We look after drinking water mains, and I want our own pipe inspection crawler: a small camera vehicle that drives into a drained main and shows the operator live video. The pipes are 450 to 600 mm inside, slick with biofilm and full of puddles, with ledges of up to 10 mm at the joints and a lip where the pipe meets the chamber. The camera has to sit on the pipe's centreline in any of those sizes and look square at every part of the wall. The operator also needs to see behind when reversing. Leave a place beside the camera for an extra 0.5 kg lamp or sensor.

Access points are up to 500 m apart, so plan on 10 m/min or better and four hours of work on one start. It goes down through a 600 mm manhole into a chamber about 1.2 m across. Keep it under 22 kg so that two people can handle it over the hole. If it dies in there we haul it back by rope and then up the shaft; count on 600 N. Sealing is IP68, and the main housings must stand a pressure difference of 1 bar. It gets washed with disinfectant after every job, so nothing on the outside may rust.

We'll build about ten a year. I'd like parts and assembly to stay below €25,000 each, without a pile of tooling money up front. How it's made and who makes it is up to you.

The designer's answer:

**500 metres of slippery pipe**

The length of the run decides the layout, so I start with power. Cameras, lamps and links draw about 14 W. Driving needs a pull of roughly 30 N: 10 N of rolling drag for 20 kg, and 20 N for a light tether of 10 g/m at a friction of 0.4. At 0.2 m/s that is 6 W, or about 15 W from the supply at 40 % efficiency. Together that makes 30 W.

Sending this down the tether at a touch-safe voltage fails. Two copper cores of 0.5 mm² have 34 ohm over 500 m, and from 48 V the most that can arrive is 48²/(4 × 34) = 17 W. So the crawler carries a battery, and the tether is only an optical fibre. Twelve 26650 lithium iron phosphate cells of the usual 3.2 Ah would hold 123 Wh, or 31 W over four hours, with nothing to spare for climbs or an extra lamp. I take cells of 3.8 Ah: 19.2 V × 7.6 Ah = 146 Wh, which is 36 W.

The pack measures 53 x 53 x 198 mm. Two 32 mm gear motors, end to end, already fill the vehicle's 38 mm wide bay, and on top of the vehicle the pack would lie where the camera arm folds down. I put it in a single-axle module on a drawbar. The price is that its weight doesn't press on the driven wheels.

For grip I weigh tracks against wheels. A flat track in a round pipe bears on one edge, and rubber slides on biofilm. Four 130 mm stainless wheels with brazed carbide grit bite through it. They may mark a soft lining. That stays open until the buyer says how the mains are lined; soft ones need a gentler tread. The module isn't driven and runs on 120 mm rubber tyres. Two small driven rubber wheels on the middle axle hang level with the belly, 30 mm above the floor, to help at the lip of the chamber.

One motor per side drives all three axles, which costs less than six sealed wheel motors. It gives 2.5 N m at 60 rpm. A 2:1 bevel pair makes that about 4.5 N m at 30 rpm, and five spur gears of 28 teeth pass it on. The pull is 2 × 4.5/0.065 = 138 N. About 11 kg stands on the grit wheels, so at a friction of 0.6 they slip at 65 N: grip is the limit, not the motors.

**Putting the lens on the centreline**

In a round pipe the wheels ride up the wall. With the rims 99.5 mm off centre, the camera axis must stand 201 mm above the wheels' floor line in a 450 pipe and 282 mm in a 600.

A mast is the obvious lift. But it needs 81 mm of stroke plus some 40 mm of guide, and with the camera at 201 mm there are only 103 mm between the hull's lid and the camera axis. It would take two stages, with sliding seals that run in grit. A parallelogram needs only rotary joints and keeps the camera level. With 179 mm between its pivots and 75 degrees of swing it moves the axis from 174 to 303 mm.

The worst torque comes near the bottom. About 2.35 kg of camera, block and payload at 0.172 m take 4.0 N m, and the arm with its links adds about 0.6 N m. The long head block holds the camera ahead of the nose. As the block stays level, that reach loads only the links, with less than 160 N. The 19 mm gear motor and a 24:1 worm drive are rated at 6 N m, before two gas springs help. The worm's lead angle is 4.5 degrees, so it holds only above a friction of about 0.07. Whether it needs a brake must be tried under load, with shaking. A tolerance ring in the worm wheel slips at 11 N m, above the drive's peak of 10 N m.

To see the whole wall, the camera fork rolls endlessly on a crossed roller bearing, with a slip ring through its middle, and the head tilts 135 degrees each way. Each axis has a 0.1 N m motor and a 64:12 reduction, which leaves about 0.5 N m. Nearly all of the need is seal drag, which I put at 0.1 to 0.3 N m. Tolerance rings slip at 0.8 to 1.2 N m when the head is knocked. The extra lamp screws onto an M24 port above the head block.

**Water out, at ten a year**

The housings are filled with gas at 0.5 bar, so a small leak blows outward. Most static joints have cords or O-rings. Each driven axle has two pressure seals back to back, with grease between them: one keeps the filling in, the other the water out. They run on a hardened, ground track of 420 steel.

Castings would need a pattern for each of a dozen housings, and ten sets a year don't repay that. The cost aim therefore settles it: housings are milled from 6061, round pieces are turned, rails and links are laser-cut from 304. Hull, side covers, arm and box lid are anodised; the other housings are still bare in the model, and must be anodised too. Milling asks for pockets open to one side, with corner radii that a long cutter can reach. Only the tyres need moulds, simple ones in which the rubber is vulcanised onto the hubs. Motors, bevel gears, the worm wheel, bearings, seals and connectors are bought.

The box lid is 4 mm plate. At 1 bar, over 76 mm between its screw rows, it sees 0.75 × 0.1 × 76²/4² = 27 MPa, and 6061-T6 yields at about 240.

**Hauling it home**

The rope is shackled to two eyes at the tail, whose ears also work as skids. A straight pull is easy. The bad case is a rope that rises in the shaft while the front vehicle is jammed in the pipe. The drawbar then lies on its 30 degree stop, the eye is 304 mm behind the drawbar's shoulder, measured level, and 600 N makes 182 N m. The 25 mm spigot with its 12 mm bore has a section modulus of 1445 mm³, so it sees 126 MPa, and about 140 MPa through the key's hole. 304 yields at about 205 MPa.

At the hull's rear face the lever grows to 411 mm, or 247 N m. The lower two of the four clevis screws then pull about 4.5 kN each. In class A4-80 an M4 yields at 5.3 kN, a margin of only 1.2, which is too little over a shaft. So the lower two are M6 and yield at 20.1 × 0.6 = 12.1 kN. They sit on a foot that reaches further down than the clevis's cheeks, or their heads would cut into the hinge pins' threads. The drawbar keeps 205/140 = 1.5. The thin link is the hinge: 234 N m over the stop's lever of about 18 mm put 13 kN on its two 8 mm pins, which bend over 3.25 mm: 6500 × 3.25/50 = 420 MPa. Their steel yields at about 600, a margin of 1.4.

**Cables, assembly and service**

Supply, bus and video run from the module through the hollow drawbar, hull, arm and slip ring to the head. The lift cable hangs in a free loop between two clips, and the camera's cable leaves the arm behind the upper pivot, so its length there doesn't change with height. The module pulls off its keyed plug once two set screws are undone, and so does the camera with one.

Gears and both bearings go onto each axle on the bench, and the axles slide into the hull. The motors go in next, while the middle axles can still be drawn out a little to let the pinions past. The side covers are then pushed on by hand, so no pressing force passes through the balls. Board and lid follow, then the lift, the camera, the module and last the wheels. Each crawler is filled and tested under water.

**Against the brief**

- Centreline in 450 to 600 mm pipes: met. 201 to 282 mm is needed, 174 to 303 mm is there.
- View of the whole wall: met on paper. Roll and tilt turn the lens square to the wall all round. With a head block of 59 mm, the tilt axis would stand 127 mm ahead of the middle axle in a 600 pipe, above the vehicle's own nose, which ends at about 140 mm. There the floor would be seen only aslant, ahead. The block is 137 mm long, so the axis stands at 127 + 78 = 205 mm in a 600 pipe and at 283 mm in a 450, clear of nose and wheels. Rear view: met, by the camera on the module's tail; the one on the hull mostly sees the module.
- 0.5 kg beside the camera: met for the weight, 4.6 N m against 6 N m. Its power isn't in the 30 W, but the pack has 36 − 30 = 6 W for it. Beyond that the four hours shrink, as the box has no room for a larger pack.
- 10 m/min: met on paper, 12 m/min at 30 rpm.
- 500 m: to be tested, as tether drag on biofilm is a guess. Fibre and rope are both dragged, so together they may weigh 10 g/m. The rope is 3 mm thick, of high-modulus polyethylene, and weighs about 5 g/m, which leaves 5 g/m for the fibre. At 600 N it would cut into hands, so it's hauled with a hand winch.
- Four hours: to be tested. 36 W against about 30 W leaves 6 W, which long climbs share with the extra lamp.
- 10 mm ledges: the lowest point, under the module's tail, clears a flat floor by 16 mm. Climbing them is missed at full range: to roll its 9 kg over 10 mm, the module needs 9 × 9.81 × 33/50 = 58 N, and the tether 20 N more, against 65 N of grip. Weight must move onto the grit wheels, or the module needs a drive. After that, ledges and lip are to be tested.
- 600 mm manhole: met. The section is 268 x 341 mm with the camera raised and upright, 434 mm across corners. Chamber: met, 904 mm long with the camera down, 943 mm across corners.
- 22 kg: met on paper. I budget 20 kg, and a tally of the pieces comes to about 19.9 kg.
- 600 N recovery: met on paper. The hinge pins hold with a margin of 1.4, the drawbar with 1.5, and the lower clevis screws with 20.1 × 0.6/4.5 = 2.7. A pull with the drawbar on its stop is still to be tested.
- IP68 and 1 bar: to be tested. A housing could burst while it's filled, so the box has a relief valve, and the filling hose, which isn't in the model yet, needs another to guard every housing. Both must open at 0.8 bar, above the filling's 0.5 bar and below the 1 bar limit.
- No rust outside: to be tested in the disinfectant. The outside metals are stainless steel, aluminium, brass, the hinge's bronze and the carbide in its copper braze. The gas springs are stainless too, as the usual painted steel tubes would rust where the paint is chipped. The 420 of hinge pins and axles resists chlorine least; if it spots, it needs a better grade.
- €25,000: not costed; parts and hours must be priced before release. Stock material, bought drives and no casting patterns serve it.

Two more points stay open. The coupling has no yaw axis, so the train steers only by skidding, on a wide radius. That suits straight mains; if the buyer's have bends, it needs one. And the wheels have no holding brake beyond their gearing. On a slope it could roll back onto someone in the chamber, so a relay on the drive board shorts the motors when power drops, which adds up to 65 N to the haul. Shorted motors may still let it creep, so the release waits for a trial on a slope; if it creeps, the motors need holding brakes.

design.py (build123d, millimetres) builds the pieces and their assembly, and ends with product, the parts list, where each made piece names the folder of its shop programs. Its other words: bodies: what moves as one, the first standing still; joins: how the copies of a body hold; joints: a tree, each at 0 in the pose drawn; stops: copies that meet at the end of a range; loops: pins that close a linkage; couples: gears, screws, belts and cables; rolls: how it runs on the floor; cables: drawn only; order: each copy with the way it comes from, and how far; show: about six seconds of the product at work; along: threaded on before the wire is fixed; yearly: how many are made in a year; spec: the ratings, loads, sizes and flows of such a product; drives: what moves each axis; tools: tool points with their payload. Part 1 of 5:

FILE: design.py
"""Pipe inspection crawler: six-wheel tractor, parallelogram lift, roll-and-tilt camera and a towed battery module."""

from functools import cache
from math import acos, asin, atan, atan2, cos, degrees, hypot, pi, radians, sin, sqrt, tan
from random import Random

from build123d import *


X, Y, Z = Vector(1, 0, 0), Vector(0, 1, 0), Vector(0, 0, 1)
SIDES = (-1, 1)  # left, right
CUT = Mode.SUBTRACT
UP = (Align.CENTER, Align.CENTER, Align.MIN)
DOWN = (Align.CENTER, Align.CENTER, Align.MAX)

# ---------------------------------------------------------------- standards
PITCH = {1.6: 0.35, 2: 0.4, 2.5: 0.45, 3: 0.5, 4: 0.7, 5: 0.8, 6: 1, 8: 1.25}  # ISO 261
CLEARANCE = {1.6: 1.8, 2: 2.4, 2.5: 2.9, 3: 3.4, 4: 4.5, 5: 5.5, 6: 6.6}  # ISO 273
COUNTERBORE = {1.6: 3.4, 2: 4.4, 2.5: 5.2, 3: 6.4, 4: 7.6, 5: 9.5, 6: 11}
CAP, BUTTON, FLUSH, GRUB = "ISO4762", "ISO7380", "ISO10642", "ISO4026"
HEADS = {  # across, high, key
    CAP: {1.6: (3, 1.6, 1.5), 2: (3.8, 2, 1.5), 2.5: (4.5, 2.5, 2), 3: (5.5, 3, 2.5), 4: (7, 4, 3), 6: (10, 6, 5)},
    BUTTON: {2.5: (4.7, 1.4, 1.5), 3: (5.7, 1.65, 2), 4: (7.6, 2.2, 2.5), 6: (10.5, 3.3, 4)},
}
FLUSH_HEAD = 2.24  # ISO 10642 head, in screw diameters
BEARINGS = {"MR85": (5, 8, 2), "706": (6, 17, 6), "71800": (10, 19, 5), "6701": (12, 18, 4), "6900": (10, 22, 6), "6902": (15, 28, 7), "3901": (12, 24, 10), "roll": (20, 36, 8)}
BUSHES = {6: (8, 6, 12), 8: (10, 5.5, 15), 10: (12, 7, 18)}  # bore: outside, length, flange
BUSH_FLANGE = 1
GROOVES = {2: (2.7, 1.5), 1.5: (2, 1.1), 1: (1.5, 0.75)}  # seal cord: width, depth
RING_CORD, RING_GROOVE, RING_DEPTH = 1.5, 2, 1.2  # O-rings on shafts
LEAD = 0.5  # lead-in chamfer
RUN = 0.04  # off a shaft that runs in a bush
PRESS, SEAT_GRIP, PIN_GRIP = 0.06, 0.01, 0.02  # a pressed hub is larger; a bearing seat (ISO 286 N7) and a pressed pin's hole are smaller
PIN_PLAY = 0.03  # of a hole that slips over a dowel
END_FLOAT = 0.2  # of an axle between its bearings
TIP_ROOM = 0.3  # between a spigot's end and the floor of its bore, so that only its shoulder seats
GLUE_PLAY = 0.02  # of a seat that takes retaining compound
OVERRUN = 1.5  # degrees from the end of a driven range to its hard stop
RUN_ON = 1.6  # pitches: of a tap past its screw, and of the drill past the tap
DRIVE_HEX, HEX_PLAY = 10, 0.06
INSERT_D, SMALL_INSERT_D, INSERT_L, INSERT_RIB = 16, 14, 6, (2, 0.7)  # contact inserts, and the rib that clocks them
INSERT_LEDGE, CUP_L, CUP_ROOM = 1, 2, 6  # an insert lies on its rim only; its solder cups and their wires stand in the bore behind it
INSERT_WAYS = {INSERT_D: 8, SMALL_INSERT_D: 10}
GLAND_THREAD, GLAND_HEAD, GLAND_DEPTH = 8, 5, 8  # potted M8 penetrators
BOARD_T, BOARD_R = 1.6, 4
LOCK_WASHER, LOCK_WASHER_BORE = (6.5, 10.8, 2.2), 11.5  # wedge-locking pair for M6
CLIP_BAND, CLIP_REACH, CLIP_LEGS = (10, 1.2), 10.5, 2.5  # P-clip: its band, from the cable to the screw, and over both legs
SHEATH_D = 5


def seats(points, out):
    return [Location(Plane(p, z_dir=out)) for p in points]


def flanks(x, places, way=1):
    """Seats on the left and the right flank, for (y, z) places; way -1 faces inward."""
    return [seat for s in SIDES for seat in seats([(s * x, y, z) for y, z in places], X * s * way)]


def grid(us, vs):
    return [(u, v) for u in us for v in vs]


def seat_of(bearing):
    """Diameter and depth of the bore that takes its outer ring."""
    return BEARINGS[bearing][1] - SEAT_GRIP, BEARINGS[bearing][2]


def push_seat_of(bearing):
    """The same for a bearing that is pressed onto its shaft first, and then pushed in by hand (ISO 286 H7)."""
    return BEARINGS[bearing][1] + SEAT_GRIP, BEARINGS[bearing][2]


def glued_seat_of(bearing):
    """The same where retaining compound then holds the outer ring."""
    return BEARINGS[bearing][1] + GLUE_PLAY, BEARINGS[bearing][2]


def pair(size):
    return (-size, size)


class Screws:
    """A pattern of like screws. The pieces that they join cut their holes from it."""

    def __init__(self, standard, d, length, places):
        self.standard, self.d, self.length, self.seats = standard, d, length, places
        self.bought = f"{standard} M{d:g}x{length:g}"

    def moved(self, *frames):
        return Screws(self.standard, self.d, self.length, [f * s for f in frames for s in self.seats])


class Dowels:
    """A pattern of like dowel pins. Each seat lies on the piece that holds the pin, which stands proud of it."""

    def __init__(self, d, length, proud, places):
        self.d, self.length, self.proud, self.seats = d, length, proud, places
        self.bought = f"ISO2338 {d:g}x{length:g}"

    def moved(self, *frames):
        return Dowels(self.d, self.length, self.proud, [f * s for f in frames for s in self.seats])


# ---------------------------------------------------------------- tractor (origin: middle of the middle axle)
AXLE_Z, AXLE_PITCH = 65, 84
HULL_X, HULL_Y, HULL_TOP, HULL_BOTTOM, HULL_CHAMFER = 32, 125, 29, -35, 5
BAY_X, BAY_Y, BAY_FLOOR, BAY_R = 19, 117, -24, 6.5  # motor bay
SUMPS, SUMP_FLOOR = ((-BAY_Y, -40), (40, 76)), -31  # pockets under the motors
RESISTOR, RESISTOR_Y, RESISTOR_HOLE, RESISTOR_LEADS = (16, 21, 5), 84, 5.5, (10.2, 6)  # the brake resistor (TO-247); pitch and length of its leads
CASE_FLOOR, CASE_R, CASE_SEAL_R = 25, 23.2, 25.8  # gear cases
COVER_T, COVER_Y, COVER_Z, COVER_R, COVER_CHAMFER = 6, HULL_Y - 2, 29, 8, 2
BOSS_D, BOSS_T = 32, 14  # axle bosses, from the cover's inner face
HULL_BEARING, AXLE_BEARING = 20, 34  # their inner faces
LIP_SEAL, OUTER_SEAL = (15, 24, 4), (15, 21, 4)  # pressure seals back to back: one keeps the filling in, the other the water out
WIPER = (15, 21, 3)  # the dirt lip of a rear axle
SEAL_NOSE, NOSE_GAP, WHEEL_RECESS = (28, 4), 0.5, 5  # holds the outer seal, and forms a labyrinth with the wheel
SEAL_CONE = (13, 2)  # leads the lips onto their track, clear of the hexagon (DIN 3760)
HULL_LID_T, SEAL_LAND = 4, 2.5
GEAR_MODULE, GEAR_TEETH, GEAR_W, GEAR_GAP, GEAR_HEX, GEAR_RECESS = 1.5, 28, 5.5, 0.4, 12, (23, 1)
BEVEL_MODULE, BEVEL_TEETH, BEVEL_FACE, BEVEL_APEX = 1.5, (15, 30), 8, 2.5
BEVEL_BACK, BEVEL_HUB, BEVEL_NOSE, BEVEL_GRUB = (31.5, 16), (12, 18), 4, 6.5  # pinion and wheel; the wheel's hub stands toward the apex; all from the apex
AXLE_D, WHEEL_SEAT = 15, 46.5
AXLE_COLLAR, AXLE_THREAD_L, AXLE_HEX_L, HEX_BLANK, SPACER_HEX_L = 17, 14, 8, 11.4, 12
SHORT_END, LONG_END, END_GROOVE = 10, 24, (9.4, 5)  # an axle's end in a middle hub and in a spacer; the groove for the spacer's outer set screw
DRIVE_STUB, STUB_HEX = CASE_FLOOR - BEVEL_APEX - BEVEL_NOSE, 7
IDLER_PIN, IDLER_SEAT, IDLER_SLOT = (8, 14), 4, 9  # the side cover slips over one pin with a hole, and over the other with a slot
MOTOR_FACE, BRACKET_WALL, BRACKET_T, BRACKET_TOP, BRACKET_PLAY = 34.5, 24.5, 5, 18, 0.05
SHELF_END = 67  # each bracket carries the board on a shelf over its motor
BRACKET_FOOT = 12.8  # it passes between the two bevel wheels
# planetary gear motors: diameter, length, encoder cap, boss, shaft, flat, shaft length
DRIVE_MOTOR = (32, 78, 26, (16, 2), 6, 2.5, 16)
LIFT_MOTOR = (19, 62, 16, (8, 1.5), 4, 1.5, 11)
CAMERA_MOTOR = (12, 32, 10, (4, 0.8), 3, 1, 9)  # an N20: its width and thickness stand for diameter and cap
CAMERA_GEARBOX, CAMERA_CAN, CAMERA_MAGNET = 9, 15, (7.6, 3)
HINGE_Y, CHEEK_R, CLEVIS_X, CLEVIS_GAP, HINGE_RANGE = -HULL_Y - 21, 16, 38, 19.1, 30
CLEVIS_BASE, CLEVIS_FLAT = 8, 9  # above and below the flat, 45 degree faces stop the drawbar
CLEVIS_FOOT = (9, 21)  # thickness, and reach below the hinge: the lower bolts' heads sit on it, clear of the hinge pins' threads
PIN_HEAD, PIN_THREAD, PIN_KEY, PIN_SOCKET = (18, 2), 10, 5, 4
POD_X, POD_Z, POD_R, POD_T, POD_EYE, CAPSULE_D, POD_WIRE = 36, 26, 10, 8, 25, 16, (14, 23)
WIRE_SEAL = (1.4, 4, 6)
STUD_Y, STUD_Z, STUD_RIB = 40, 40, (10, 45)
VALVE_AT = (13, 85)  # beside the lift cable
AXLE_YS = (-AXLE_PITCH, 0, AXLE_PITCH)
IDLER_YS = pair(AXLE_PITCH / 2)
HULL_LID_TOP = HULL_TOP + HULL_LID_T
AXLE_SEAT = WHEEL_SEAT + WHEEL_RECESS
TRACTOR = Pos(0, 0, AXLE_Z)
TURNS = (Rot(0, 0, 0), Rot(0, 0, 180))  # the right side is the left one, turned about
OUTWARD = [turn * Location(Plane((0, 0, 0), -Y, -X)) for turn in TURNS]
MOTOR_AXIS = Location(Plane((-BEVEL_APEX, MOTOR_FACE, 0), Z, -Y))

# ---------------------------------------------------------------- wheels
SPACER_D, SPACER_L, SPACER_SEAM, SPACER_GRUB, GRUB_ANGLE, OUTER_GRUB = 32, 44, 17, 9, 30, 24
GRIT_W, GRIT_WEB, GRIT_HUB, GRIT_GRAIN, GRIT_FROM = 18, 3, 24, 1, 30
GRIT_RIM = AXLE_Z - GRIT_GRAIN - GRIT_W / 2  # to the centre of the rounded rim
WHEEL_CAP = (32, 16, 16)  # foot, tip, height
MID_R, MID_W, MID_CORE, MID_X, MID_LUGS, MID_BOSS = 35, 22, 26, 39, 20, (20, 4)
REAR_R, REAR_W, REAR_CORE, REAR_DISC, REAR_LUGS, SIDEWALL = 60, 31, 44, 33, 28, 3
FLANGE_D, FLANGE_T, FLANGE_PROUD, FLANGE_BOSS, HUB_CIRCLE = 50, 6, 1, 20, 17

# ---------------------------------------------------------------- lift
PIVOT = (-110, 57)  # the arm's foot: y and z on the tractor
ARM_LEAN, LIFT_RANGE = 20, (-60, 15)
ARM_X, ARM_FRONT, ARM_BACK, ARM_TOP, ARM_CHAMFER = 17, -3, -39, 165, 4  # arm: origin at its pivot, z along it
FOOT_R, FOOT_BACK, CREASE, HEEL_R = 20, -36, 28, 2
ARM_L, TONGUE_X, TONGUE_Y, TONGUE_R, TONGUE_GAP = 178, 9, -19, 8.5, 3.5
WORM_MODULE, WHEEL_TEETH, WORM_D, WORM_L, WORM_WHEEL_D, WORM_WHEEL_W = 1.25, 24, 16, 16, 33.4, 11  # one start
WORM_Y = -(WORM_MODULE * WHEEL_TEETH + WORM_D) / 2
WORM_LEAD = pi * WORM_MODULE
PLUG_THREAD, PLUG_L, LOWER_BEARING, UPPER_BEARING = 22, 8, -17, 14
SLEEVE_D, SLEEVE_L, WORM_TOP, MOTOR_ROOM = 20.8, 13, 26, 104
HUB_BORE, HUB_IN, HUB_D, HUB_FLANGE, PIVOT_HEX = 34, 11, 27, (37, 1.5), 8
HUB_PILOT, HUB_RECESS = 9, 18  # ahead of its press fit the hub carries an O-ring, and reaches round the worm wheel's boss
HUB_CLEAR, PLUG_RELIEF, SLEEVE_FLOOR, WORM_SOCKET = 10.1, (13.5, 0.6), 3, 5.4
SLIP_BORE, SLIP_ROOT, SLIP_W = 12, 10.5, 18  # the tolerance ring in the worm wheel, which slips at 11 N m
HATCH_Z, HATCH = 134, (26, 62, 3)
ARM_POCKET, ARM_POCKET_FLOOR, LIFT_BOARD_RISE, ARM_VALVE_Y = (18, 42, 4.25), -9, 8, -26
LINK_OFFSET, LINK_X, LINK_T, LINK_W, LINK_EYE, KNEE = (48, -14), 22.7, 4, 13, 9, (28, 7)
RAIL_X, RAIL_T, RAIL_LOW, RAIL_HIGH, RAIL_END, RAIL_EYE = 28, 4, 37, 53, HULL_Y + 13, 11
LINK_SHAFT_D, SADDLE = 12, (28, 14)
LINK_SHAFT_THREAD_L, PIVOT_THREAD_L, KNOB_THREAD_L = 9.5, 10, 12
STRUT_X, STRUT_FOOT, STRUT_HEAD = 22.5, (-88, 53), (-30, 79)  # foot on the rail, head on the arm
STRUT_TUBE, STRUT_EYE, STRUT_ROD, STRUT_SPACER = (10, 51), (8, 4), (3, 46), 3.4
STRUT_L, STRUT_STROKE = 98, 30
FRONT_T, FRONT_LOW, FRONT_TOP, FRONT_CHIN, FRONT_CABLE = 14, -18, 58, (12, 39), 49
FRONT_POCKET, FRONT_POCKET_Z, FRONT_COVER, NOSE_RING = (14, 60, 7), 23, (34, 74, 2), 24
BLOCK_X, BLOCK_R, BLOCK_FRONT, BLOCK_TOP, BLOCK_CHIN = 21.5, 12, 137, 20, -22  # head block: origin at its rear pivot; it holds the camera ahead of the nose
SLOT_X, SLOT_FRONT, SLOT_TOP = 10.1, 9.5, 10
BLOCK_PIN = (6, 18)
PORT_Y, PORT_D, PORT_H, PORT_THREAD, PORT_DEPTH, PORT_FLUTES, PORT_RING, PORT_CHAMFER = 88, 42, 10, 24, 7, 8, 32, 1.5
CAMERA_Z, SHANK_D, SHANK_L, SHANK_GRUB = 2, 28, 28, 10
SHANK_STEP, SHANK_SEAL_D = 18, 24  # the seal lies behind the lock screw
SHANK_RELIEF = (21, 4)  # its end leaves room for the air that the seal shuts in
SHEATH_SEAL, SHEATH_HOLE = (3, 6, 4), 4  # each sleeve sits on a shoulder, and the cable is potted behind it
CLIP_POST, CLIP_SPLAY = (19, 10), 15  # the lift cable's two clips are splayed, which rounds the loop between them
LID_CLIP = Pos(-6.5, -5, 58) * Rot(0, 0, 180 - CLIP_SPLAY)  # each lies under the cable's axis; x points to the screw
ARM_CLIP = Location(Plane((18, ARM_FRONT, 76), -X, Y)) * Rot(0, 0, -CLIP_SPLAY)
LINK_FOOT = (PIVOT[0] + LINK_OFFSET[0], PIVOT[1] + LINK_OFFSET[1])
SADDLE_TOP = LINK_FOOT[1] - 4
ARM = TRACTOR * Pos(0, *PIVOT) * Rot(-ARM_LEAN, 0, 0)
WORM = ARM * Pos(0, WORM_Y, 0)
BLOCK = Pos((ARM * Pos(0, TONGUE_Y, ARM_L)).position)
LINK_L = hypot(ARM_L, TONGUE_Y)
LINK = TRACTOR * Pos(0, *LINK_FOOT) * Rot(degrees(atan2(-TONGUE_Y, ARM_L)) - ARM_LEAN, 0, 0)
STRUT_LOW = (TRACTOR * Pos(0, *STRUT_FOOT)).position
STRUT_HIGH = (ARM * Pos(0, *STRUT_HEAD)).position
STRUT_WAY = (STRUT_LOW - STRUT_HIGH).normalized()
STRUT_SPARE = STRUT_L - (STRUT_LOW - STRUT_HIGH).length

# ---------------------------------------------------------------- camera (origin: the block's face, on the roll axis)
BASE_D, BASE_T, SPINDLE_SEAL_D = 52, 7, 23
SPINDLE_BORE, IDLER_BORE = 6, 3.05
BACK_Y, BACK_T, FORK_X, FORK_Z, BACK_R = 7.5, 12, 33, 31, 6
BODY_X, TILT_Y, TILT_RANGE, FORK_HORN, FORK_FLANGE = 21, 94, 135, 70, 11
FORK_ROOM, FORK_LEDGE, FORK_FLOOR, MOTOR_WINDOW, FORK_VALVE_Y = (35, 54), 30.5, 59, (11.5, 14.5, 2.25), 48
MOTOR_RECESS = (14.6, 12.6, 4.1)  # for the roll motor's encoder
SMALL_MODULE, PINION_TEETH, TILT_IDLER_TEETH, SMALL_TEETH, SMALL_W = 0.5, 12, 46, 64, 2.5
PINION_SHIFT, PINION_SHOULDER, PINION_FLOAT = 0.35, (5.8, 0.2), 0.1  # each pinion runs between two bearings, and the motor's shaft gives it torque only
PINION_SEAT, TILT_SEAT, RELIEF_T = (*glued_seat_of("MR85"), 7), (*seat_of("6701"), 16), 0.3  # bore, depth and relief: the floor touches the outer ring only
SHIM_T, MOTOR_PLATE_T, MOTOR_WALL, PLATE_FOOT, PLATE_BROW, SLIP_RING = 1.5, 2.5, 1.5, (10.5, 19.5, 5), 13, (12.5, 18, 4.5)
ROLL_SHOULDER = 30  # to each side of the roll bearing's outer ring
CLUTCH, CLUTCH_HUB, CLIP_GROOVE = (10, 11, 4), 14, (9.6, 1.1)  # the tolerance ring in each camera gear, which slips at 0.8 to 1.2 N m; DIN 471
CHEEK_T, CHEEK_NOSE, CHEEK_Z, CHEEK_TAPER, CHEEK_COVER_T = 10.5, 24, 28, 45, 1.5
COVER_BOSS, PINION_BOSS = ((28, 2), (20, 3.5)), (12, 2)  # two steps over the end of the trunnion, and one over the pinion's bearing
CHEEK_SEAL, CHEEK_FLOOR, CHEEK_MOTOR, COVER_HOLLOW = 3.5, 7.5, 1.2, (17.5, 14.2)  # from the cheek's inner face
CHEEK_CASE = (16.9, 10.2)  # its radii round the trunnion and round the pinion
HEAD_R, HEAD_X, HEAD_FLAT, HEAD_POCKET, HEAD_FLOOR = 30, 20.5, 20, (30, 30, 4.25), -20
HEAD_WELL = (30, 21, 4.25)  # behind the ledges that cool the lamp board
STOP_R, STOP_PIN, STOP_SEAT, STOP_TRACK = 16, (3, 6), 3.5, (3.4, 2.5)  # the tilt stop
FACE_T, FACE_Z, FACE_RELIEF, ZOOM, LENS_D = 4, 20.5, 1.1, (20, 34), 13
WINDOW_T, LENS_WINDOW, LAMP_WINDOW, LAMP_Z, WINDOW_LEDGE = 2, 15, (19, 7.5), 12.5, 1  # lens and lamps look through panes of their own
TRUNNION_D, TRUNNION_BORE = 12, 5
GROMMET_BORE, GROMMET_L, GROMMET_GRIP = 2.8, 4, 0.3  # they keep the head's cables off the edges
SPOOL_D, SPOOL_W, SPOOL_NECK, SPOOL_SPIGOT, SPOOL_RIM, SPOOL_SLOT = 19, 2.6, 11, (7, 3), (15, 1.5), 2.5  # the clock spring's spool
FLEX_T, FLEX_TURNS = 0.12, 2.75  # its flat cables are 2.4 wide
TILT_ENCODER, TILT_MAGNET, MAGNET_SEAT = (12, 2), (6, 1.5), 0.3
BODY_Y = BACK_Y + BACK_T
LAMP_Y = HEAD_FLAT - RING_DEPTH - BOARD_T
PINION_R = SMALL_MODULE * (PINION_TEETH / 2 + PINION_SHIFT)
ROLL_REACH = PINION_R + SMALL_MODULE * SMALL_TEETH / 2
IDLER_REACH = SMALL_MODULE * (TILT_IDLER_TEETH + SMALL_TEETH) / 2
TILT_REACH = IDLER_REACH + PINION_R + SMALL_MODULE * TILT_IDLER_TEETH / 2
TILT_GEAR = CHEEK_FLOOR + PINION_SHOULDER[1]
PINION_SPAN = SMALL_W + 2 * PINION_SHOULDER[1] + PINION_FLOAT  # between its bearings
CAMERA = BLOCK * Pos(0, BLOCK_FRONT, CAMERA_Z)
AHEAD = Location(Plane((0, 0, 0), Z, Y))  # turned pieces on the roll axis
HEAD = CAMERA * Pos(0, TILT_Y, 0)
CHEEKS = [Pos(s * BODY_X, TILT_Y, 0) * Location(Plane((0, 0, 0), -Y, X * s)) for s in SIDES]
ROLL_MOTOR = Location(Plane((0, FORK_LEDGE, ROLL_REACH), X, -Y))
TILT_MOTOR = CHEEKS[0] * Pos(TILT_REACH, 0, CHEEK_MOTOR) * Rot(0, 0, 90)

# ---------------------------------------------------------------- module (origin: middle of the seam of box and carrier)
MODULE_Y, MODULE_PITCH, MODULE_AXLE = -401, 10, (9, -5)  # its axle: on the floor plan, and y and z on the module
BOX_X, BOX_BOTTOM, BOX_TOP, LID_T, LID_CHAMFER, BOX_CHAMFER = 42, -1, 93, 4, 2.5, 3
BOX_PLAN = ((37.5, -112), (BOX_X, -96), (BOX_X, 127), (31, 150))
BOX_REAR, BOX_FRONT, NOTCH_Y, NOTCH_Z = BOX_PLAN[0][1], BOX_PLAN[-1][1], 128, 45
ROOM_X, ROOM_R, ROOM_FLOOR, UPPER_ROOM, LOWER_ROOM = 31, 10.5, 3, (-102, 140), (-91.5, 113.5)
RELIEF_Z = 54
DECK_Z, DECK_T, RISER_Y, RISER_D, REAR_WIRE_Z, PANEL_Z, PANEL_X, PANEL_THREAD = 60, 4, 115, 10, 74, 79, 19, 12
DECK_FRONT, DECK_INSERT = 132, (4, 4)
CELL_D, PACK_L, PACK_Y, PAD, PAD_FITTED = 26.5, 198, 11, (50, 180, 3), 2  # 26650 cells
CAP_REAR, CAP_X, CAP_BROW, CAP_LAND = -136, 34, 78, 1.5
FACET_SEAM, FACET_FOOT, FACET_CAP, FACET_BOX = 45, 35.5, 18, 64
CAP_POCKET, CAP_POCKET_Z = (43, 75, 12), 42.5
EYES, EYES_Z, EYE_X, EYE_D, PANE, RECESS, BEZEL_T = (54, 25), 57, 13, 16, (19, 2), 3.5, 2
PANE_CORD = RING_CORD  # soft rings behind the rear windows and the gauge strip, which the thin bezels can squeeze
PANE_ROOM = GROOVES[PANE_CORD][1]
GAUGE, GAUGE_Z, GAUGE_SLOT, GAUGE_STRIP = (14, 38), 21, (6, 22), (8, 24, 2)
CARRIER_Y, CARRIER_BOTTOM, CARRIER_CHAMFER = (-128, 152), -34, 4
SKID = (-78, -24)  # the underside rises from this y to this z at the tail
TROUGH, TROUGH_FLOOR, TROUGH_STEP, TROUGH_TAIL = (25, -100, 122), -27, (110, -10), (-72, -20)
PLATE_T, PLATE_Y, PLATE_TOP, PLATE_R, PLATE_BOSS, PLATE_END = 9, 82, -2, 24, (34, 4.5), 7.5
REAR_BEARING, REAR_SEAT, REAR_AXLE_D, REAR_COLLAR = 44.5, 56, 12, (14.5, 1.2)
TAIL_X, TAIL_TOP, TAIL_BASE, TAIL_EAR, TETHER_Z, TETHER_THREAD = 31, -1.3, 5, 7, -12.5, 14
TAIL_HEEL, TAIL_NECK, TAIL_EYE, TAIL_EYE_R = (-152, -19.5), (-141, -11), (-170, -2), 9  # the ears are skids
DRAWBAR_L, SPIGOT, SPIGOT_STEP, DRAWBAR_GRUB = 100, (22, 40), (25, 32), 127  # the seal is smaller than the bore that the set screws break into
SPIGOT_RELIEF = (18, 2)  # its end leaves room for the air that the seal shuts in
KNUCKLE, KNUCKLE_D, BARREL_D, NECK_D = (18, 14), 38, 30, 28
LUG_X, LUG_REAR, LUG_TOP, LUG_BOTTOM, LUG_ROOT = 19, 112, -8, -46, 8.5  # round the drawbar's socket, which bears 180 N m when the recovery rope rises in a manhole
KNUCKLE_NOSE, KNUCKLE_POCKET = 11.5, (17, 22, 4.25)
REAR_AXLE = Pos(0, *MODULE_AXLE)
MODULE = Pos(0, MODULE_Y, REAR_R) * Rot(MODULE_PITCH, 0, 0) * REAR_AXLE.inverse()
DRAWBAR = TRACTOR * Pos(0, HINGE_Y, 0) * Location(Plane((0, 0, 0), X, -Y))
TOW = MODULE.inverse() * DRAWBAR  # the drawbar, seen from the carrier

# ---------------------------------------------------------------- boards: width, length, screw holes
DRIVE_BOARD = (36, 168, grid(pair(14), pair(29.5) + pair(62)))
DRIVE_WAIST = (9, 16.5, 2)  # between the bevel wheels: half its width, half its length, corner radius
LIFT_BOARD = (17, 40, [(-5, -16.5), (5, 16.5)])
CAMERA_BOARD = (25, 36, grid(pair(9.5), [5]))
LAMP_BOARD = (29, 29, grid(pair(10.5), pair(LAMP_Z)))
POWER_BOARD = (54, 84, grid(pair(22), pair(37)))
REAR_BOARD = (41, 66, grid(pair(16), (-28, 0)))
ENCODER = (50, 70, grid(pair(21), pair(31)))
CONVERTER = (30, 70, grid([0], pair(31)))
# their plugs: x, y, angle
DRIVE_PLUGS = {"jumper": (0, -76.5, 180), "nose": (-6, 78, 180), "resistor": (11, 76.5, 0), "left": (0, 42, 180), "right": (0, -42, 0), "pod": (-14.5, -42, 90)}  # but for the pod's, they lie flat under the lid
LIFT_PLUGS = {"tractor": (0, -6.5, 0), "motor": (2.8, -13, 0), "camera": (0, 10, 0)}
CAMERA_PLUGS = {"slip ring": (5.9, -4, 0), "roll": (5.4, 14, 0), "tilt": (-5.4, 14, 0), "head": (-6.2, -4, 0), "encoder": (-9, -11.5, 90)}
POWER_PLUGS = {"pack": (1, 35, 0), "switch": (12, 35, 0), "charge": (-11, 35, 0), "tractor": (5, 23, 0), "converter": (-21.5, 23, 0), "encoder": (-2, -36, 0), "rear": (18, -27, 0)}
REAR_PLUGS = {"supply": (0, 23, 0), "camera": (0, 14, 90)}  # they lie flat under the board
LAMP_PLUG, LAMP_RESISTOR = (-12, 0, 90), (11.5, 4.5)
CAMERA_BOARD_Z, CAMERA_BOARD_RISE, SPACER_H, REAR_BOARD_RISE = -5, 5, 3, 4
DRIVE_BOARD_AT = Pos(0, 0, BRACKET_TOP)
LIFT_BOARD_AT = Location(Plane((0, ARM_POCKET_FLOOR - LIFT_BOARD_RISE, HATCH_Z), X, -Y))
CAMERA_BOARD_AT = Location(Plane((0, FORK_LEDGE + CAMERA_BOARD_RISE, CAMERA_BOARD_Z), -X, Y))
LAMP_BOARD_AT = Location(Plane((0, LAMP_Y, 0), -X, Y))
POWER_BOARD_AT = Pos(0, 50, DECK_Z + DECK_T + SPACER_H)
ENCODER_AT = Pos(0, -45, DECK_Z + DECK_T + SPACER_H)
CONVERTER_AT = Pos(0, -30, TROUGH_FLOOR)
REAR_BOARD_AT = Location(Plane((0, BOX_REAR - CAP_POCKET[2] + REAR_BOARD_RISE + BOARD_T, 39), X, -Y))


def on_board(board, place, z=BOARD_T, out=Z):
    return [place * seat for seat in seats([(x, y, z) for x, y in board[2]], out)]


def ring_of(radius, count, start, z, out=Z):
    angles = [radians(start + 360 * k / count) for k in range(count)]
    return seats([(radius * cos(a), radius * sin(a), z) for a in angles], out)


# ---------------------------------------------------------------- screws
COVER_SCREWS = Screws(FLUSH, 3, 12, seats([(y, z, COVER_T) for y, z in grid((-106.5, -63, -21, 21, 63, 106.5), pair(22.5))], Z))
SIDE_SCREWS = COVER_SCREWS.moved(*[side * Pos(0, 0, HULL_X) for side in OUTWARD])
HULL_LID_SCREWS = Screws(FLUSH, 3, 10, seats([(x, y, HULL_LID_TOP) for x, y in grid(pair(26.5), (-98, -56, -14, 14, 56, 98))], Z))
BRACKET_SCREWS = Screws(CAP, 3, 12, seats([(x, 10, BAY_FLOOR + BRACKET_T) for x in pair(3.2)], Z))
DRIVE_MOTOR_SCREWS = Screws(BUTTON, 3, 6, ring_of(13, 4, 45, 2))
RESISTOR_SCREW = Screws(BUTTON, 3, 10, seats([(0, RESISTOR_Y, BAY_FLOOR + RESISTOR[2])], Z))
DRIVE_BOARD_SCREWS = Screws(CAP, 2.5, 6, on_board(DRIVE_BOARD, DRIVE_BOARD_AT))
CLEVIS_SCREWS = Screws(CAP, 4, 16, seats([(x, -HULL_Y - CLEVIS_FOOT[0], 10) for x in pair(27)], -Y))
CLEVIS_BOLTS = Screws(CAP, 6, 20, seats([(x, -HULL_Y - CLEVIS_FOOT[0], -12.5) for x in pair(26.5)], -Y))  # these take the pull when the recovery rope rises
POD_SCREWS = Screws(BUTTON, 3, 8, seats([(x, -HULL_Y - POD_T + 4, POD_Z - 1) for x in pair(7)], -Y))
FRONT_SCREWS = Screws(CAP, 4, 16, seats([(x, HULL_Y + 9, 0) for x in pair(22.5)], Y))
FRONT_COVER_Z = (FRONT_LOW + FRONT_TOP) / 2
FRONT_COVER_SCREWS = Screws(BUTTON, 2.5, 6, seats([(x, HULL_Y + FRONT_T + FRONT_COVER[2], FRONT_COVER_Z + z) for x, z in grid(pair(13.5), (-31, 0, 31))], Y))
RAIL_HOLES = [PIVOT, LINK_FOOT, (HULL_Y + 7, 38), (HULL_Y + 7, 49)]
RAIL_SCREWS = Screws(BUTTON, 4, 12, flanks(RAIL_X + RAIL_T, RAIL_HOLES[1:]))
PIVOT_SCREWS = Screws(BUTTON, 4, 10, flanks(RAIL_X + RAIL_T + 1, RAIL_HOLES[:1]))
SADDLE_SCREWS = Screws(CAP, 4, 10, seats([(x, LINK_FOOT[0], SADDLE_TOP + 5) for x in pair(9)], Z))
CLIP_SCREW = Screws(BUTTON, 4, 8, seats([(CLIP_REACH, 0, CLIP_LEGS)], Z))
HATCH_SCREWS = Screws(BUTTON, 2.5, 6, seats([(x, ARM_BACK - HATCH[2], HATCH_Z + z) for x, z in grid(pair(9.8), pair(27))], -Y))
LIFT_MOTOR_SCREWS = Screws(CAP, 2, 6, ring_of(6.5, 2, 0, SLEEVE_FLOOR))
LIFT_BOARD_SCREWS = Screws(CAP, 2, 12, on_board(LIFT_BOARD, LIFT_BOARD_AT))
BACK_SCREWS = Screws(CAP, 3, 14, seats([(x, BACK_Y + 3.5, z) for x, z in grid(pair(26.5), pair(25))], -Y))
CHEEK_SCREWS = Screws(CAP, 3, 12, seats([(x, y, CHEEK_T - 3.5) for x, y in grid((40, 57), pair(23))], Z))
CHEEK_COVER_SCREWS = Screws(BUTTON, 2.5, 6, seats([(x, y, CHEEK_T + CHEEK_COVER_T) for x, y in [(-21.4, 0)] + grid([13], pair(19.6)) + grid([58], pair(10))], Z))
SMALL_MOTOR_SCREWS = Screws(CAP, 1.6, 3, ring_of(4.5, 2, 0, MOTOR_WALL))
MOTOR_PLATE_SCREWS = Screws(CAP, 2, 16, seats([(s * PLATE_FOOT[0], FORK_LEDGE, s * PLATE_FOOT[1]) for s in SIDES], Y))
CAMERA_BOARD_SCREWS = Screws(CAP, 2, 10, on_board(CAMERA_BOARD, CAMERA_BOARD_AT))
ZOOM_SCREWS = Screws(CAP, 2, 6, seats([(x, HEAD_FLOOR + 2, 0) for x in pair(12.5)], Y))
LAMP_SCREWS = Screws(CAP, 2, 6, on_board(LAMP_BOARD, LAMP_BOARD_AT))
FACE_SCREWS = Screws(CAP, 2, 6, seats([(x, HEAD_FLAT + 2, z) for x, z in grid(pair(17), pair(17))], Y))
LID_SCREWS = Screws(BUTTON, 3, 8, seats([(x, 123 - 42 * k, BOX_TOP + 2) for x, k in grid(pair(38), range(6))], Z))
CAP_SCREWS = Screws(CAP, 4, 25, seats([(x, CAP_REAR + 5, z) for x, z in grid(pair(28.5), (5, 70))], -Y))
EYES_SCREWS = Screws(BUTTON, 2.5, 6, seats([(0, CAP_REAR + RECESS - BEZEL_T, EYES_Z + z) for z in pair(7.5)], -Y))
GAUGE_SCREWS = Screws(BUTTON, 2.5, 6, seats([(0, CAP_REAR + RECESS - BEZEL_T, GAUGE_Z + z) for z in pair(15)], -Y))
REAR_BOARD_SCREWS = Screws(CAP, 2.5, 10, on_board(REAR_BOARD, REAR_BOARD_AT, 0, -Z))
BOX_SCREWS = Screws(CAP, 4, 20, seats([(x, y, BOX_BOTTOM - 12) for x, y in grid(pair(34.5), (-80, -25, 30, 105))], -Z))
NOSE_SCREWS = Screws(CAP, 4, 25, seats([(x, NOTCH_Y + 18, z) for x, z in grid(pair(35.5), (12, 34))], Y))
PLATE_SCREWS = Screws(BUTTON, 6, 16, seats([(y, (PLATE_TOP - PLATE_R) / 2, PLATE_T - 3.5) for y in pair(67)], Z))
TAIL_SCREWS = Screws(CAP, 4, 12, seats([(x, CARRIER_Y[0] - TAIL_BASE, TETHER_Z) for x in pair(17)], -Y))
DECK_SCREWS = Screws(CAP, 3, 10, seats([(x, y, DECK_Z + DECK_T) for x, y in grid(pair(13), (-97, 127))], Z))
DECK_BOARD_SCREWS = Screws(CAP, 3, 8, on_board(POWER_BOARD, POWER_BOARD_AT) + on_board(ENCODER, ENCODER_AT))
CONVERTER_SCREWS = Screws(CAP, 2.5, 5, on_board(CONVERTER, CONVERTER_AT, 2))
HUB_SCREWS = Screws(CAP, 4, 25, ring_of(HUB_CIRCLE, 3, 0, 25.5))
GRIT_BOLT = Screws(CAP, 6, 55, seats([(0, 0, GRIT_W + 12)], Z))  # through wheel and spacer, into the axle
REAR_BOLT = Screws(CAP, 6, 55, seats([(0, 0, FLANGE_PROUD + REAR_W - 4)], Z))
MID_BOLT = Screws(BUTTON, 6, 16, seats([(0, 0, MID_W + MID_BOSS[1] + 1.6)], Z))
SPACER_GRUBS = Screws(GRUB, 5, 10, [Rot(0, 0, GRUB_ANGLE) * seat for seat in seats([(DRIVE_HEX / 2 + 10, 0, SPACER_GRUB)], X)])  # takes up the hexagon's play
OUTER_GRUBS = Screws(GRUB, 5, 10, seats([(-END_GROOVE[0] / 2 - 10, 0, OUTER_GRUB)], -X))  # stands in the axle's groove, and keeps the spacer on while the wheel is off
WHEEL_GRUBS = Screws(GRUB, 3, 5, seats([(0, STUB_HEX / 2 + 5, BEVEL_GRUB)], Y))
GREASE_GRUBS = Screws(GRUB, 3, 4, seats([(6, FOOT_BACK - 0.5, -8)], -Y))  # shuts the worm's grease hole
SLEEVE_GRUBS = Screws(GRUB, 4, 8, seats([(0, WORM_Y + SLEEVE_D / 2 + 8, UPPER_BEARING + 16.5)], Y))
SHANK_GRUBS = Screws(GRUB, 5, 8, seats([(SHANK_D / 2 + 6, BLOCK_FRONT - SHANK_GRUB, CAMERA_Z)], X))
DRAWBAR_GRUBS = Screws(GRUB, 6, 12, flanks(SPIGOT_STEP[0] / 2 + 10, [(0, DRAWBAR_GRUB)]))

# ---------------------------------------------------------------- dowels and contact inserts
BRACKET_PIN = Dowels(6, 12, BRACKET_T, seats([(0, 0, BAY_FLOOR)], Z))  # both motor brackets butt on it
FRONT_PINS = Dowels(4, 12, 6, seats([(x, HULL_Y, -11) for x in pair(22.5)], Y))
CAMERA_KEY = Dowels(4, 12, 5, seats([(0, BLOCK_FRONT, CAMERA_Z - 18.5)], Y))  # each key enters before the contacts meet
DRAWBAR_KEY = Dowels(3, 6, 2, seats([(0, SPIGOT_STEP[0] / 2, DRAWBAR_L + 5)], Y))
BACK_PINS = Dowels(3, 8, 4, seats([(x, BODY_Y, 0) for x in pair(27)], Y))
MOTOR_PLATE_PINS = Dowels(2, 10, 6, seats([(-s * PLATE_FOOT[0], BODY_Y, s * PLATE_FOOT[1]) for s in SIDES], Y))
CHEEK_PINS = Dowels(3, 16, CHEEK_T + CHEEK_COVER_T, seats([(48.5, y, 0) for y in pair(23)], Z))  # through cheek and cover
# the mating faces of sockets and plugs; x points to the rib
NOSE_SOCKET = Location(Plane((0, HULL_Y, 0), Z, Y))
SHANK_TIP = Location(Plane((0, BLOCK_FRONT - SHANK_L, CAMERA_Z), Z, Y))
SPIGOT_TIP = Location(Plane((0, 0, DRAWBAR_L + SPIGOT[1]), Y, -Z))
CAMERA_SOCKET, DRAWBAR_SOCKET = (tip * Pos(0, 0, -TIP_ROOM) for tip in (SHANK_TIP, SPIGOT_TIP))
FLIP = Rot(180, 0, 0)


# ---------------------------------------------------------------- features that many pieces share
def turn(*corners, mode=Mode.ADD):
    """Revolves an outline of (diameter, z) corners about z; a third number chamfers that corner."""
    points = [Vector(c[0] / 2, c[1]) for c in corners]
    outline = []
    for k, (corner, p) in enumerate(zip(corners, points)):
        beside = points[k - 1], points[(k + 1) % len(points)]
        outline += [p + (q - p).normalized() * corner[2] for q in beside] if len(corner) > 2 else [p]
    with BuildSketch(Plane.XZ) as section:
        Polygon(*outline, align=None)
    revolve(section.sketch, Axis.Z, mode=mode)


def bore(places, d, depth, lead=0):
    with Locations(*places):
        Cylinder(d / 2, depth, align=DOWN, mode=CUT)
        if lead:
            Cone(d / 2, d / 2 + lead, lead, align=DOWN, mode=CUT)


def thread(places, d, depth):
    """A tapped hole, and the tap drill's run-on below it."""
    bore(places, d, depth)
    bore(places, d - PITCH[d], depth + RUN_ON * PITCH[d])


def tap(screws):
    thread(screws.seats, screws.d, screws.length + RUN_ON * PITCH[screws.d])


def clear(screws, sunk=0, d=None):
    """Clearance holes, with a countersink, or with a counterbore that runs so far above the seat."""
    hole = CLEARANCE[screws.d]
    bore(screws.seats, hole, screws.length)
    with Locations(*screws.seats):
        if screws.standard == FLUSH:
            top = FLUSH_HEAD * screws.d
            Cone(hole / 2, top / 2, (top - hole) / 2, align=DOWN, mode=CUT)
        if sunk:
            Cylinder((d or COUNTERBORE[screws.d]) / 2, sunk, align=UP, mode=CUT)


def clear_locked(bolts, sunk):
    """The hole for a bolt on a lock washer."""
    clear(bolts.moved(Pos(0, 0, -LOCK_WASHER[2])), sunk, LOCK_WASHER_BORE)


def bearing_seat(place, d, depth, relief):
    bore([place], d, depth, lead=0.3)
    bore([place], relief, depth + RELIEF_T)


def tap_grub(screws, above=3, past=1):
    bore([seat * Pos(0, 0, above) for seat in screws.seats], screws.d, above + screws.length + past)


def pin_hole(places, d, depth):
    """A reamed blind hole, with room under the reamer."""
    bore(places, d, depth)
    bore(places, round(d) - 0.2, depth + 0.6)


def hold_pins(dowels, grip=0):
    """A pin that is not shut in from above needs more grip than its own oversize."""
    pin_hole(dowels.seats, dowels.d - grip, dowels.length - dowels.proud)


def slip_over(dowels):
    pin_hole([seat * FLIP for seat in dowels.seats], dowels.d + PIN_PLAY, dowels.proud + 0.3)


def keyway(place, width, reach, depth):
    """It runs down a bore from that place, and reaches out along its x."""
    with Locations(place):
        Box(reach, width, depth, align=(Align.MIN, Align.CENTER, Align.MAX), mode=CUT)


def rib_way(d):
    """Width, reach and depth of the keyway for an insert's rib."""
    return INSERT_RIB[0] + 0.04, d / 2 + INSERT_RIB[1] + 0.1, INSERT_L


def insert_seat(place, d, lead=0, behind=CUP_ROOM):
    bore([place], d + 0.1, INSERT_L, lead)
    bore([place], d - 2 * INSERT_LEDGE, INSERT_L + behind)
    keyway(place, *rib_way(d))


def sink(plane, outline, depth):
    extrude(plane * outline, amount=depth, dir=-plane.z_dir, mode=CUT)


def groove(plane, line, cord):
    """The groove for a seal cord that lies on the rim of line."""
    width, depth = GROOVES[cord]
    with BuildSketch() as outer:
        add(line)
        offset(amount=width / 2)
    with BuildSketch() as inner:
        add(line)
        offset(amount=-width / 2)
    with BuildSketch() as track:
        add(outer.sketch)
        add(inner.sketch, mode=CUT)
    sink(plane, track.sketch, depth)


def hexagon(across, z0, z1, mode=Mode.ADD):
    with BuildSketch(Plane.XY.offset(z0)) as section:
        RegularPolygon(across / 2, 6, major_radius=False)
    extrude(section.sketch, amount=z1 - z0, mode=mode)


def six_flats(across, z0, z1):
    """Mills a hexagon on a round shaft."""
    with BuildSketch(Plane.XY.offset(z0)) as waste:
        Circle(across)
        RegularPolygon(across / 2, 6, major_radius=False, mode=CUT)
    extrude(waste.sketch, amount=z1 - z0, mode=CUT)


def ring_groove(d, z):
    """Corners of an O-ring's groove in a shaft of that diameter, centred on z."""
    root = d - 2 * RING_DEPTH
    return (d, z - RING_GROOVE / 2), (root, z - RING_GROOVE / 2), (root, z + RING_GROOVE / 2), (d, z + RING_GROOVE / 2)


def rounded(w, h, r, at=(0, 0)):
    with BuildSketch() as outline:
        with Locations(at):
            RectangleRounded(w, h, r)
    return outline.sketch


def oblong(w, h, at=(0, 0)):
    with BuildSketch() as outline:
        with Locations(at):
            SlotOverall(max(w, h), min(w, h), rotation=90 * (h > w))
    return outline.sketch


def d_hole(motor, play=HEX_PLAY):
    """The hole for a motor's D shaft; its flat lies toward +x."""
    d, flat = motor[4:6]
    with BuildSketch() as outline:
        Circle((d + play) / 2)
        with Locations((flat + play / 2, 0)):
            Rectangle(d, d, align=(Align.MIN, Align.CENTER), mode=CUT)
    return outline.sketch


def disc(d, at=(0, 0)):
    with BuildSketch() as outline:
        with Locations(at):
            Circle(d / 2)
    return outline.sketch


def room(half, y0, y1, r, grow=0):
    return rounded(2 * (half + grow), y1 - y0 + 2 * grow, r + grow, (0, (y0 + y1) / 2))


def facing_back(y):
    """A sketch plane in x and z that looks rearward."""
    return Plane((0, y, 0), X, -Y)


def facing_ahead(y):
    return Plane((0, y, 0), -X, Y)


def half_tooth(module, count, radius, backlash):
    """Half the angle that a 20 degree involute tooth fills at that radius."""
    base = module * count / 2 * cos(radians(20))
    involute = lambda a: tan(a) - a
    return (pi / 2 - backlash / module) / count + involute(radians(20)) - involute(acos(min(base / radius, 1)))


def gear_outline(module, count, backlash, shift=0):
    pitch, thinned = module * (count / 2 + shift), backlash - 2 * shift * module * tan(radians(20))
    root, tip = pitch - 1.25 * module, pitch + module
    start = max(root, module * count / 2 * cos(radians(20)))
    polar = lambda r, a: (r * cos(a), r * sin(a))
    with BuildSketch() as outline:
        with BuildLine():
            for k in range(count):
                middle, step = 2 * pi * k / count, 2 * pi / count
                at = lambda r, side: polar(r, middle + side * half_tooth(module, count, r, thinned))
                for side in SIDES:
                    ThreePointArc(at(start, side), at(pitch, side), at(tip, side))
                    if start > root:
                        Line(at(root, side), at(start, side))
                ThreePointArc(at(tip, -1), polar(tip, middle), at(tip, 1))
                ThreePointArc(at(root, 1), polar(root, middle + step / 2), polar(root, middle + step - half_tooth(module, count, root, thinned)))
        make_face()
    return outline.sketch


GEAR_BACKLASH, SMALL_BACKLASH, WORM_BACKLASH = 0.1, 0.06, 0.08


# ---------------------------------------------------------------- tractor
def gear_case(radius, waist):
    with BuildSketch() as outline:
        with Locations(*[(y, 0) for y in AXLE_YS + IDLER_YS]):
            Circle(radius)
        fillet([v for v in outline.vertices() if abs(v.Y) > 1], waist)
    return outline.sketch


def side_seal_line():
    return gear_case(CASE_SEAL_R, 5)


def hull_seal_line():
    return room(BAY_X, -BAY_Y, BAY_Y, BAY_R, SEAL_LAND)

def make_hull():
    with BuildPart() as hull:
        with Locations((0, 0, HULL_BOTTOM)):
            Box(2 * HULL_X, 2 * HULL_Y, HULL_TOP - HULL_BOTTOM, align=UP)
        chamfer(hull.edges().group_by(Axis.Z)[0].filter_by(Axis.Y), HULL_CHAMFER)
        top = Plane.XY.offset(HULL_TOP)
        sink(top, room(BAY_X, -BAY_Y, BAY_Y, BAY_R), HULL_TOP - BAY_FLOOR)
        for ends in SUMPS:
            sink(top, room(BAY_X, *ends, BAY_R), HULL_TOP - SUMP_FLOOR)
        groove(top, hull_seal_line(), 2)
        for side in OUTWARD:
            sink(Plane(side * Pos(0, 0, HULL_X)), gear_case(CASE_R, 4), HULL_X - CASE_FLOOR)
        axles = flanks(CASE_FLOOR, grid(AXLE_YS, [0]))
        bore(axles, push_seat_of("6900")[0], CASE_FLOOR - HULL_BEARING, lead=LEAD)
        bore(axles, 19, CASE_FLOOR - BAY_X)
        idlers = flanks(CASE_FLOOR, grid(IDLER_YS, [0]))
        bore(idlers, IDLER_PIN[0], IDLER_SEAT, lead=LEAD)
        bore(idlers, 5, CASE_FLOOR - BAY_X)  # vents the seat
        insert_seat(NOSE_SOCKET, INSERT_D, LEAD)
        hold_pins(BRACKET_PIN, PIN_GRIP)
        hold_pins(FRONT_PINS)
        bore(seats([(0, -HULL_Y, 0)], -Y), GLAND_THREAD, HULL_Y - BAY_Y)
        bore(seats([(x, -HULL_Y, POD_WIRE[1]) for x in pair(POD_WIRE[0])], -Y), WIRE_SEAL[1], HULL_Y - BAY_Y + 2)
        for screws in (SIDE_SCREWS, HULL_LID_SCREWS, BRACKET_SCREWS.moved(*TURNS), RESISTOR_SCREW, CLEVIS_SCREWS, CLEVIS_BOLTS, POD_SCREWS, FRONT_SCREWS):
            tap(screws)
    return hull.part


SEAL_SHOULDER = AXLE_BEARING + BEARINGS["6902"][2] - HULL_X  # between the seats of bearing and seal, from the cover's inner face


def make_side_cover():
    with BuildPart() as cover:
        extrude(rounded(2 * COVER_Y, 2 * COVER_Z, COVER_R), amount=COVER_T)
        chamfer(cover.edges().group_by(Axis.Z)[-1], COVER_CHAMFER)
        with Locations(*[(y, 0) for y in AXLE_YS]):
            Cylinder(BOSS_D / 2, BOSS_T, align=UP)
            Cylinder(SEAL_NOSE[0] / 2, BOSS_T + SEAL_NOSE[1], align=UP)
        inside = seats([(y, 0, 0) for y in AXLE_YS], -Z)
        bore(inside, push_seat_of("6902")[0], SEAL_SHOULDER, lead=LEAD)
        bore(seats([(y, 0, SEAL_SHOULDER) for y in AXLE_YS], -Z), *LIP_SEAL[1:], lead=LEAD)  # the filling presses the seal against the web behind it
        bore(inside, AXLE_D + 2, BOSS_T + SEAL_NOSE[1])  # packed with grease
        bore(seats([(y, 0, BOSS_T + SEAL_NOSE[1]) for y in AXLE_YS], Z), *OUTER_SEAL[1:], lead=0.3)
        bore(seats([(IDLER_YS[0], 0, 0)], -Z), IDLER_PIN[0] + PIN_PLAY, IDLER_SEAT, lead=LEAD)
        extrude(oblong(IDLER_SLOT, IDLER_PIN[0] + PIN_PLAY, (IDLER_YS[1], 0)), amount=IDLER_SEAT, dir=Z, mode=CUT)  # its flanks bear the idler's load
        chamfer(cover.faces().sort_by(Axis.Z)[0].inner_wires().sort_by_distance((IDLER_YS[1], 0, 0))[0].edges(), LEAD)
        groove(Plane((0, 0, 0), X, -Z), side_seal_line(), 2)
        clear(COVER_SCREWS)
    return cover.part


def make_hull_lid():
    with BuildPart() as lid:
        with Locations((0, 0, HULL_TOP)):
            Box(2 * HULL_X, 2 * HULL_Y, HULL_LID_T, align=UP)
        with Locations((0, STUD_Y, HULL_TOP)):
            Box(2 * RAIL_X, STUD_RIB[0], STUD_RIB[1] - HULL_TOP, align=UP)  # the rails are clamped to its ends
        with Locations((0, LINK_FOOT[0], HULL_TOP)):
            Box(*SADDLE, SADDLE_TOP - HULL_TOP, align=UP)  # rear cross mount
        extrude(Plane(LID_CLIP) * oblong(*CLIP_POST, (CLIP_REACH - (CLIP_POST[0] - CLIP_POST[1]) / 2, 0)), amount=LID_CLIP.position.Z - HULL_TOP, dir=-Z)  # holds the lift cable above the link shaft
        tap(CLIP_SCREW.moved(LID_CLIP))
        thread(flanks(RAIL_X, [(STUD_Y, STUD_Z)]), 5, 9.5)
        bore(seats([(*VALVE_AT, HULL_LID_TOP)], Z), GLAND_THREAD, HULL_LID_T)
        tap(SADDLE_SCREWS)
        clear(HULL_LID_SCREWS)
    return lid.part


def axle_end(seat, length):
    """Corners of an axle's end: the blank of the hexagon, and the pilot."""
    pilot, (root, w), middle = DRIVE_HEX - RUN, END_GROOVE, seat + OUTER_GRUB - WHEEL_RECESS
    neck = [(pilot, middle - w / 2), (root, middle - w / 2), (root, middle + w / 2), (pilot, middle + w / 2)] * (length == LONG_END)
    return (HEX_BLANK, seat), (HEX_BLANK, seat + AXLE_HEX_L - 1), (pilot, seat + AXLE_HEX_L), *neck, (pilot, seat + length, 0.3), (0, seat + length)


def axle_socket(z, length):
    """Takes an axle's end from z on; the bolt draws its mouth onto the axle's shoulder."""
    mouth = seats([(0, 0, z)], -Z)
    bore(mouth, DRIVE_HEX, length + TIP_ROOM)
    bore(mouth, CLEARANCE[6], 2 * SPACER_L)
    hexagon(DRIVE_HEX + HEX_PLAY, z, z + AXLE_HEX_L + 0.3, CUT)


SEAL_TRACK = (AXLE_BEARING - CASE_FLOOR, AXLE_SEAT - CASE_FLOOR - SEAL_CONE[1])  # hardened and ground


def axle(stub, end):
    """Origin on the floor of the gear case; the collar lies against the outer bearing."""
    (inner, _, w), collar, seat = BEARINGS["6900"], SEAL_TRACK[0], AXLE_SEAT - CASE_FLOOR
    shoulder, gear = HULL_BEARING + w + END_FLOAT - CASE_FLOOR, GEAR_GAP + GEAR_W
    with BuildPart() as shaft:
        turn((0, -stub), (inner, -stub, LEAD), (inner, gear), (AXLE_COLLAR, gear), (AXLE_COLLAR, collar), (AXLE_D, collar), (AXLE_D, SEAL_TRACK[1]), (SEAL_CONE[0], seat), *axle_end(seat, end))
        hexagon(GEAR_HEX, shoulder, gear)
        six_flats(DRIVE_HEX, seat, seat + AXLE_HEX_L)
        thread(seats([(0, 0, seat + end)], Z), 6, AXLE_THREAD_L)
    return shaft.part


def make_axle():
    return axle(CASE_FLOOR - BAY_X - 0.5, LONG_END)


def make_drive_axle():
    with BuildPart() as shaft:
        add(axle(DRIVE_STUB, SHORT_END))
        six_flats(STUB_HEX, -DRIVE_STUB, BEVEL_APEX + BEVEL_BACK[1] - CASE_FLOOR)  # the bevel wheel stands against the shoulder
    return shaft.part


def make_axle_gear():
    with BuildPart() as gear:
        extrude(gear_outline(GEAR_MODULE, GEAR_TEETH, GEAR_BACKLASH), amount=GEAR_W)
        hexagon(GEAR_HEX + HEX_PLAY, 0, GEAR_W, CUT)
        bore(seats([(0, 0, 0)], -Z), *GEAR_RECESS)  # clears the inner bearing
    return gear.part


def make_idler():
    with BuildPart() as gear:
        extrude(gear_outline(GEAR_MODULE, GEAR_TEETH, GEAR_BACKLASH), amount=GEAR_W)
        bore(seats([(0, 0, GEAR_W)], Z), BUSHES[8][0], GEAR_W, lead=LEAD)
    return gear.part


def make_motor_bracket():
    """Holds the motor and, in line with it, the bevel pinion's own bearing."""
    foot, toe, wall = BAY_FLOOR + BRACKET_T, 0.3, MOTOR_FACE - BRACKET_WALL
    with BuildPart() as bracket:
        with Locations((0, BRACKET_WALL, BAY_FLOOR)):
            Box(2 * (BAY_X - BRACKET_PLAY), wall, BRACKET_TOP - BAY_FLOOR, align=(Align.CENTER, Align.MIN, Align.MIN))
            Box(BRACKET_FOOT, BRACKET_WALL - toe, BRACKET_T, align=(Align.CENTER, Align.MAX, Align.MIN))
        with Locations((0, MOTOR_FACE, BRACKET_TOP)):
            Box(2 * (BAY_X - BRACKET_PLAY), SHELF_END - MOTOR_FACE, BRACKET_T, align=(Align.CENTER, Align.MIN, Align.MAX))
        bore([MOTOR_AXIS], DRIVE_MOTOR[0] + 1, DRIVE_MOTOR[1])
        face = [MOTOR_AXIS * Pos(0, 0, wall)]
        bore(face, *glued_seat_of("6900"), lead=0.3)
        bore(face, DRIVE_MOTOR[3][0] + 0.1, wall)
        bore(seats([(0, 0, foot)], Z), BRACKET_PIN.d + PIN_PLAY, BRACKET_T)
        clear(DRIVE_MOTOR_SCREWS.moved(MOTOR_AXIS), sunk=wall, d=6)
        clear(BRACKET_SCREWS)
        tap(DRIVE_BOARD_SCREWS)
    return bracket.part


def stop_face(rise):
    """A point of the clevis's upper stop face, so far above its lower edge: ahead of the hinge, and above it."""
    return Vector(-HINGE_Y - HULL_Y - CLEVIS_BASE + rise, CLEVIS_FLAT + rise)


def make_clevis():
    with BuildPart() as clevis:
        with BuildSketch(Plane.YZ):
            with Locations((HINGE_Y, 0)):
                Circle(CHEEK_R)
                Rectangle(-HULL_Y - HINGE_Y, 2 * CHEEK_R, align=(Align.MIN, Align.CENTER))
        extrude(amount=CLEVIS_X, both=True)
        with BuildSketch(Plane.YZ.shift_origin((0, HINGE_Y, 0))):
            upper = [stop_face(0), stop_face(CLEVIS_BASE), Vector(-2 * CHEEK_R, 2 * CHEEK_R)]
            Polygon(*upper, *[(p.X, -p.Y) for p in upper[::-1]], align=None)
        extrude(amount=CLEVIS_GAP, both=True, mode=CUT)
        pins = flanks(CLEVIS_X, [(HINGE_Y, 0)])
        bore(pins, PIN_HEAD[0] + 0.5, PIN_HEAD[1])
        bore(pins, PIN_THREAD, CLEVIS_X)
        bore(seats([(0, -HULL_Y, 0)], Y), 14, CLEVIS_BASE)  # passes the penetrator
        with Locations(*[(s * (CLEVIS_X + CLEVIS_GAP) / 2, -HULL_Y, 0) for s in SIDES]):
            Box(CLEVIS_X - CLEVIS_GAP, *CLEVIS_FOOT, align=(Align.CENTER, Align.MAX, Align.MAX))
        clear(CLEVIS_SCREWS, sunk=30)
        clear(CLEVIS_BOLTS, sunk=30)
    return clevis.part


PIN_THREAD_L = CLEVIS_X - PIN_HEAD[1] - CLEVIS_GAP - 0.4


def make_hinge_pin():
    tip = -PIN_THREAD_L - 7
    with BuildPart() as pin:
        turn((0, tip), (8 - RUN, tip, LEAD), (8 - RUN, -PIN_THREAD_L), (PIN_THREAD, -PIN_THREAD_L, 0.9), (PIN_THREAD, -3), (8, -3), (8, 0), (PIN_HEAD[0], 0), (*PIN_HEAD, LEAD), (0, PIN_HEAD[1]))
        bore(seats([(0, 0, PIN_HEAD[1])], Z), PIN_KEY, PIN_SOCKET + 1.5)
        hexagon(PIN_KEY, PIN_HEAD[1] - PIN_SOCKET, PIN_HEAD[1], CUT)
    return pin.part


def make_rear_view_pod():
    with BuildPart() as pod:
        extrude(facing_back(-HULL_Y) * oblong(2 * POD_X, 2 * POD_R, (0, POD_Z)), amount=POD_T, dir=-Y)
        chamfer(pod.edges().group_by(Axis.Y)[0], 1)
        bore(seats([(x, -HULL_Y - POD_T, POD_Z) for x in pair(POD_EYE)], -Y), CAPSULE_D + 0.1, POD_T, lead=LEAD)
        for s in SIDES:  # wire channels
            sink(facing_ahead(-HULL_Y), oblong(11, 5, (s * (POD_WIRE[0] + 3), POD_WIRE[1])), 5)
        clear(POD_SCREWS, sunk=5)
    return pod.part
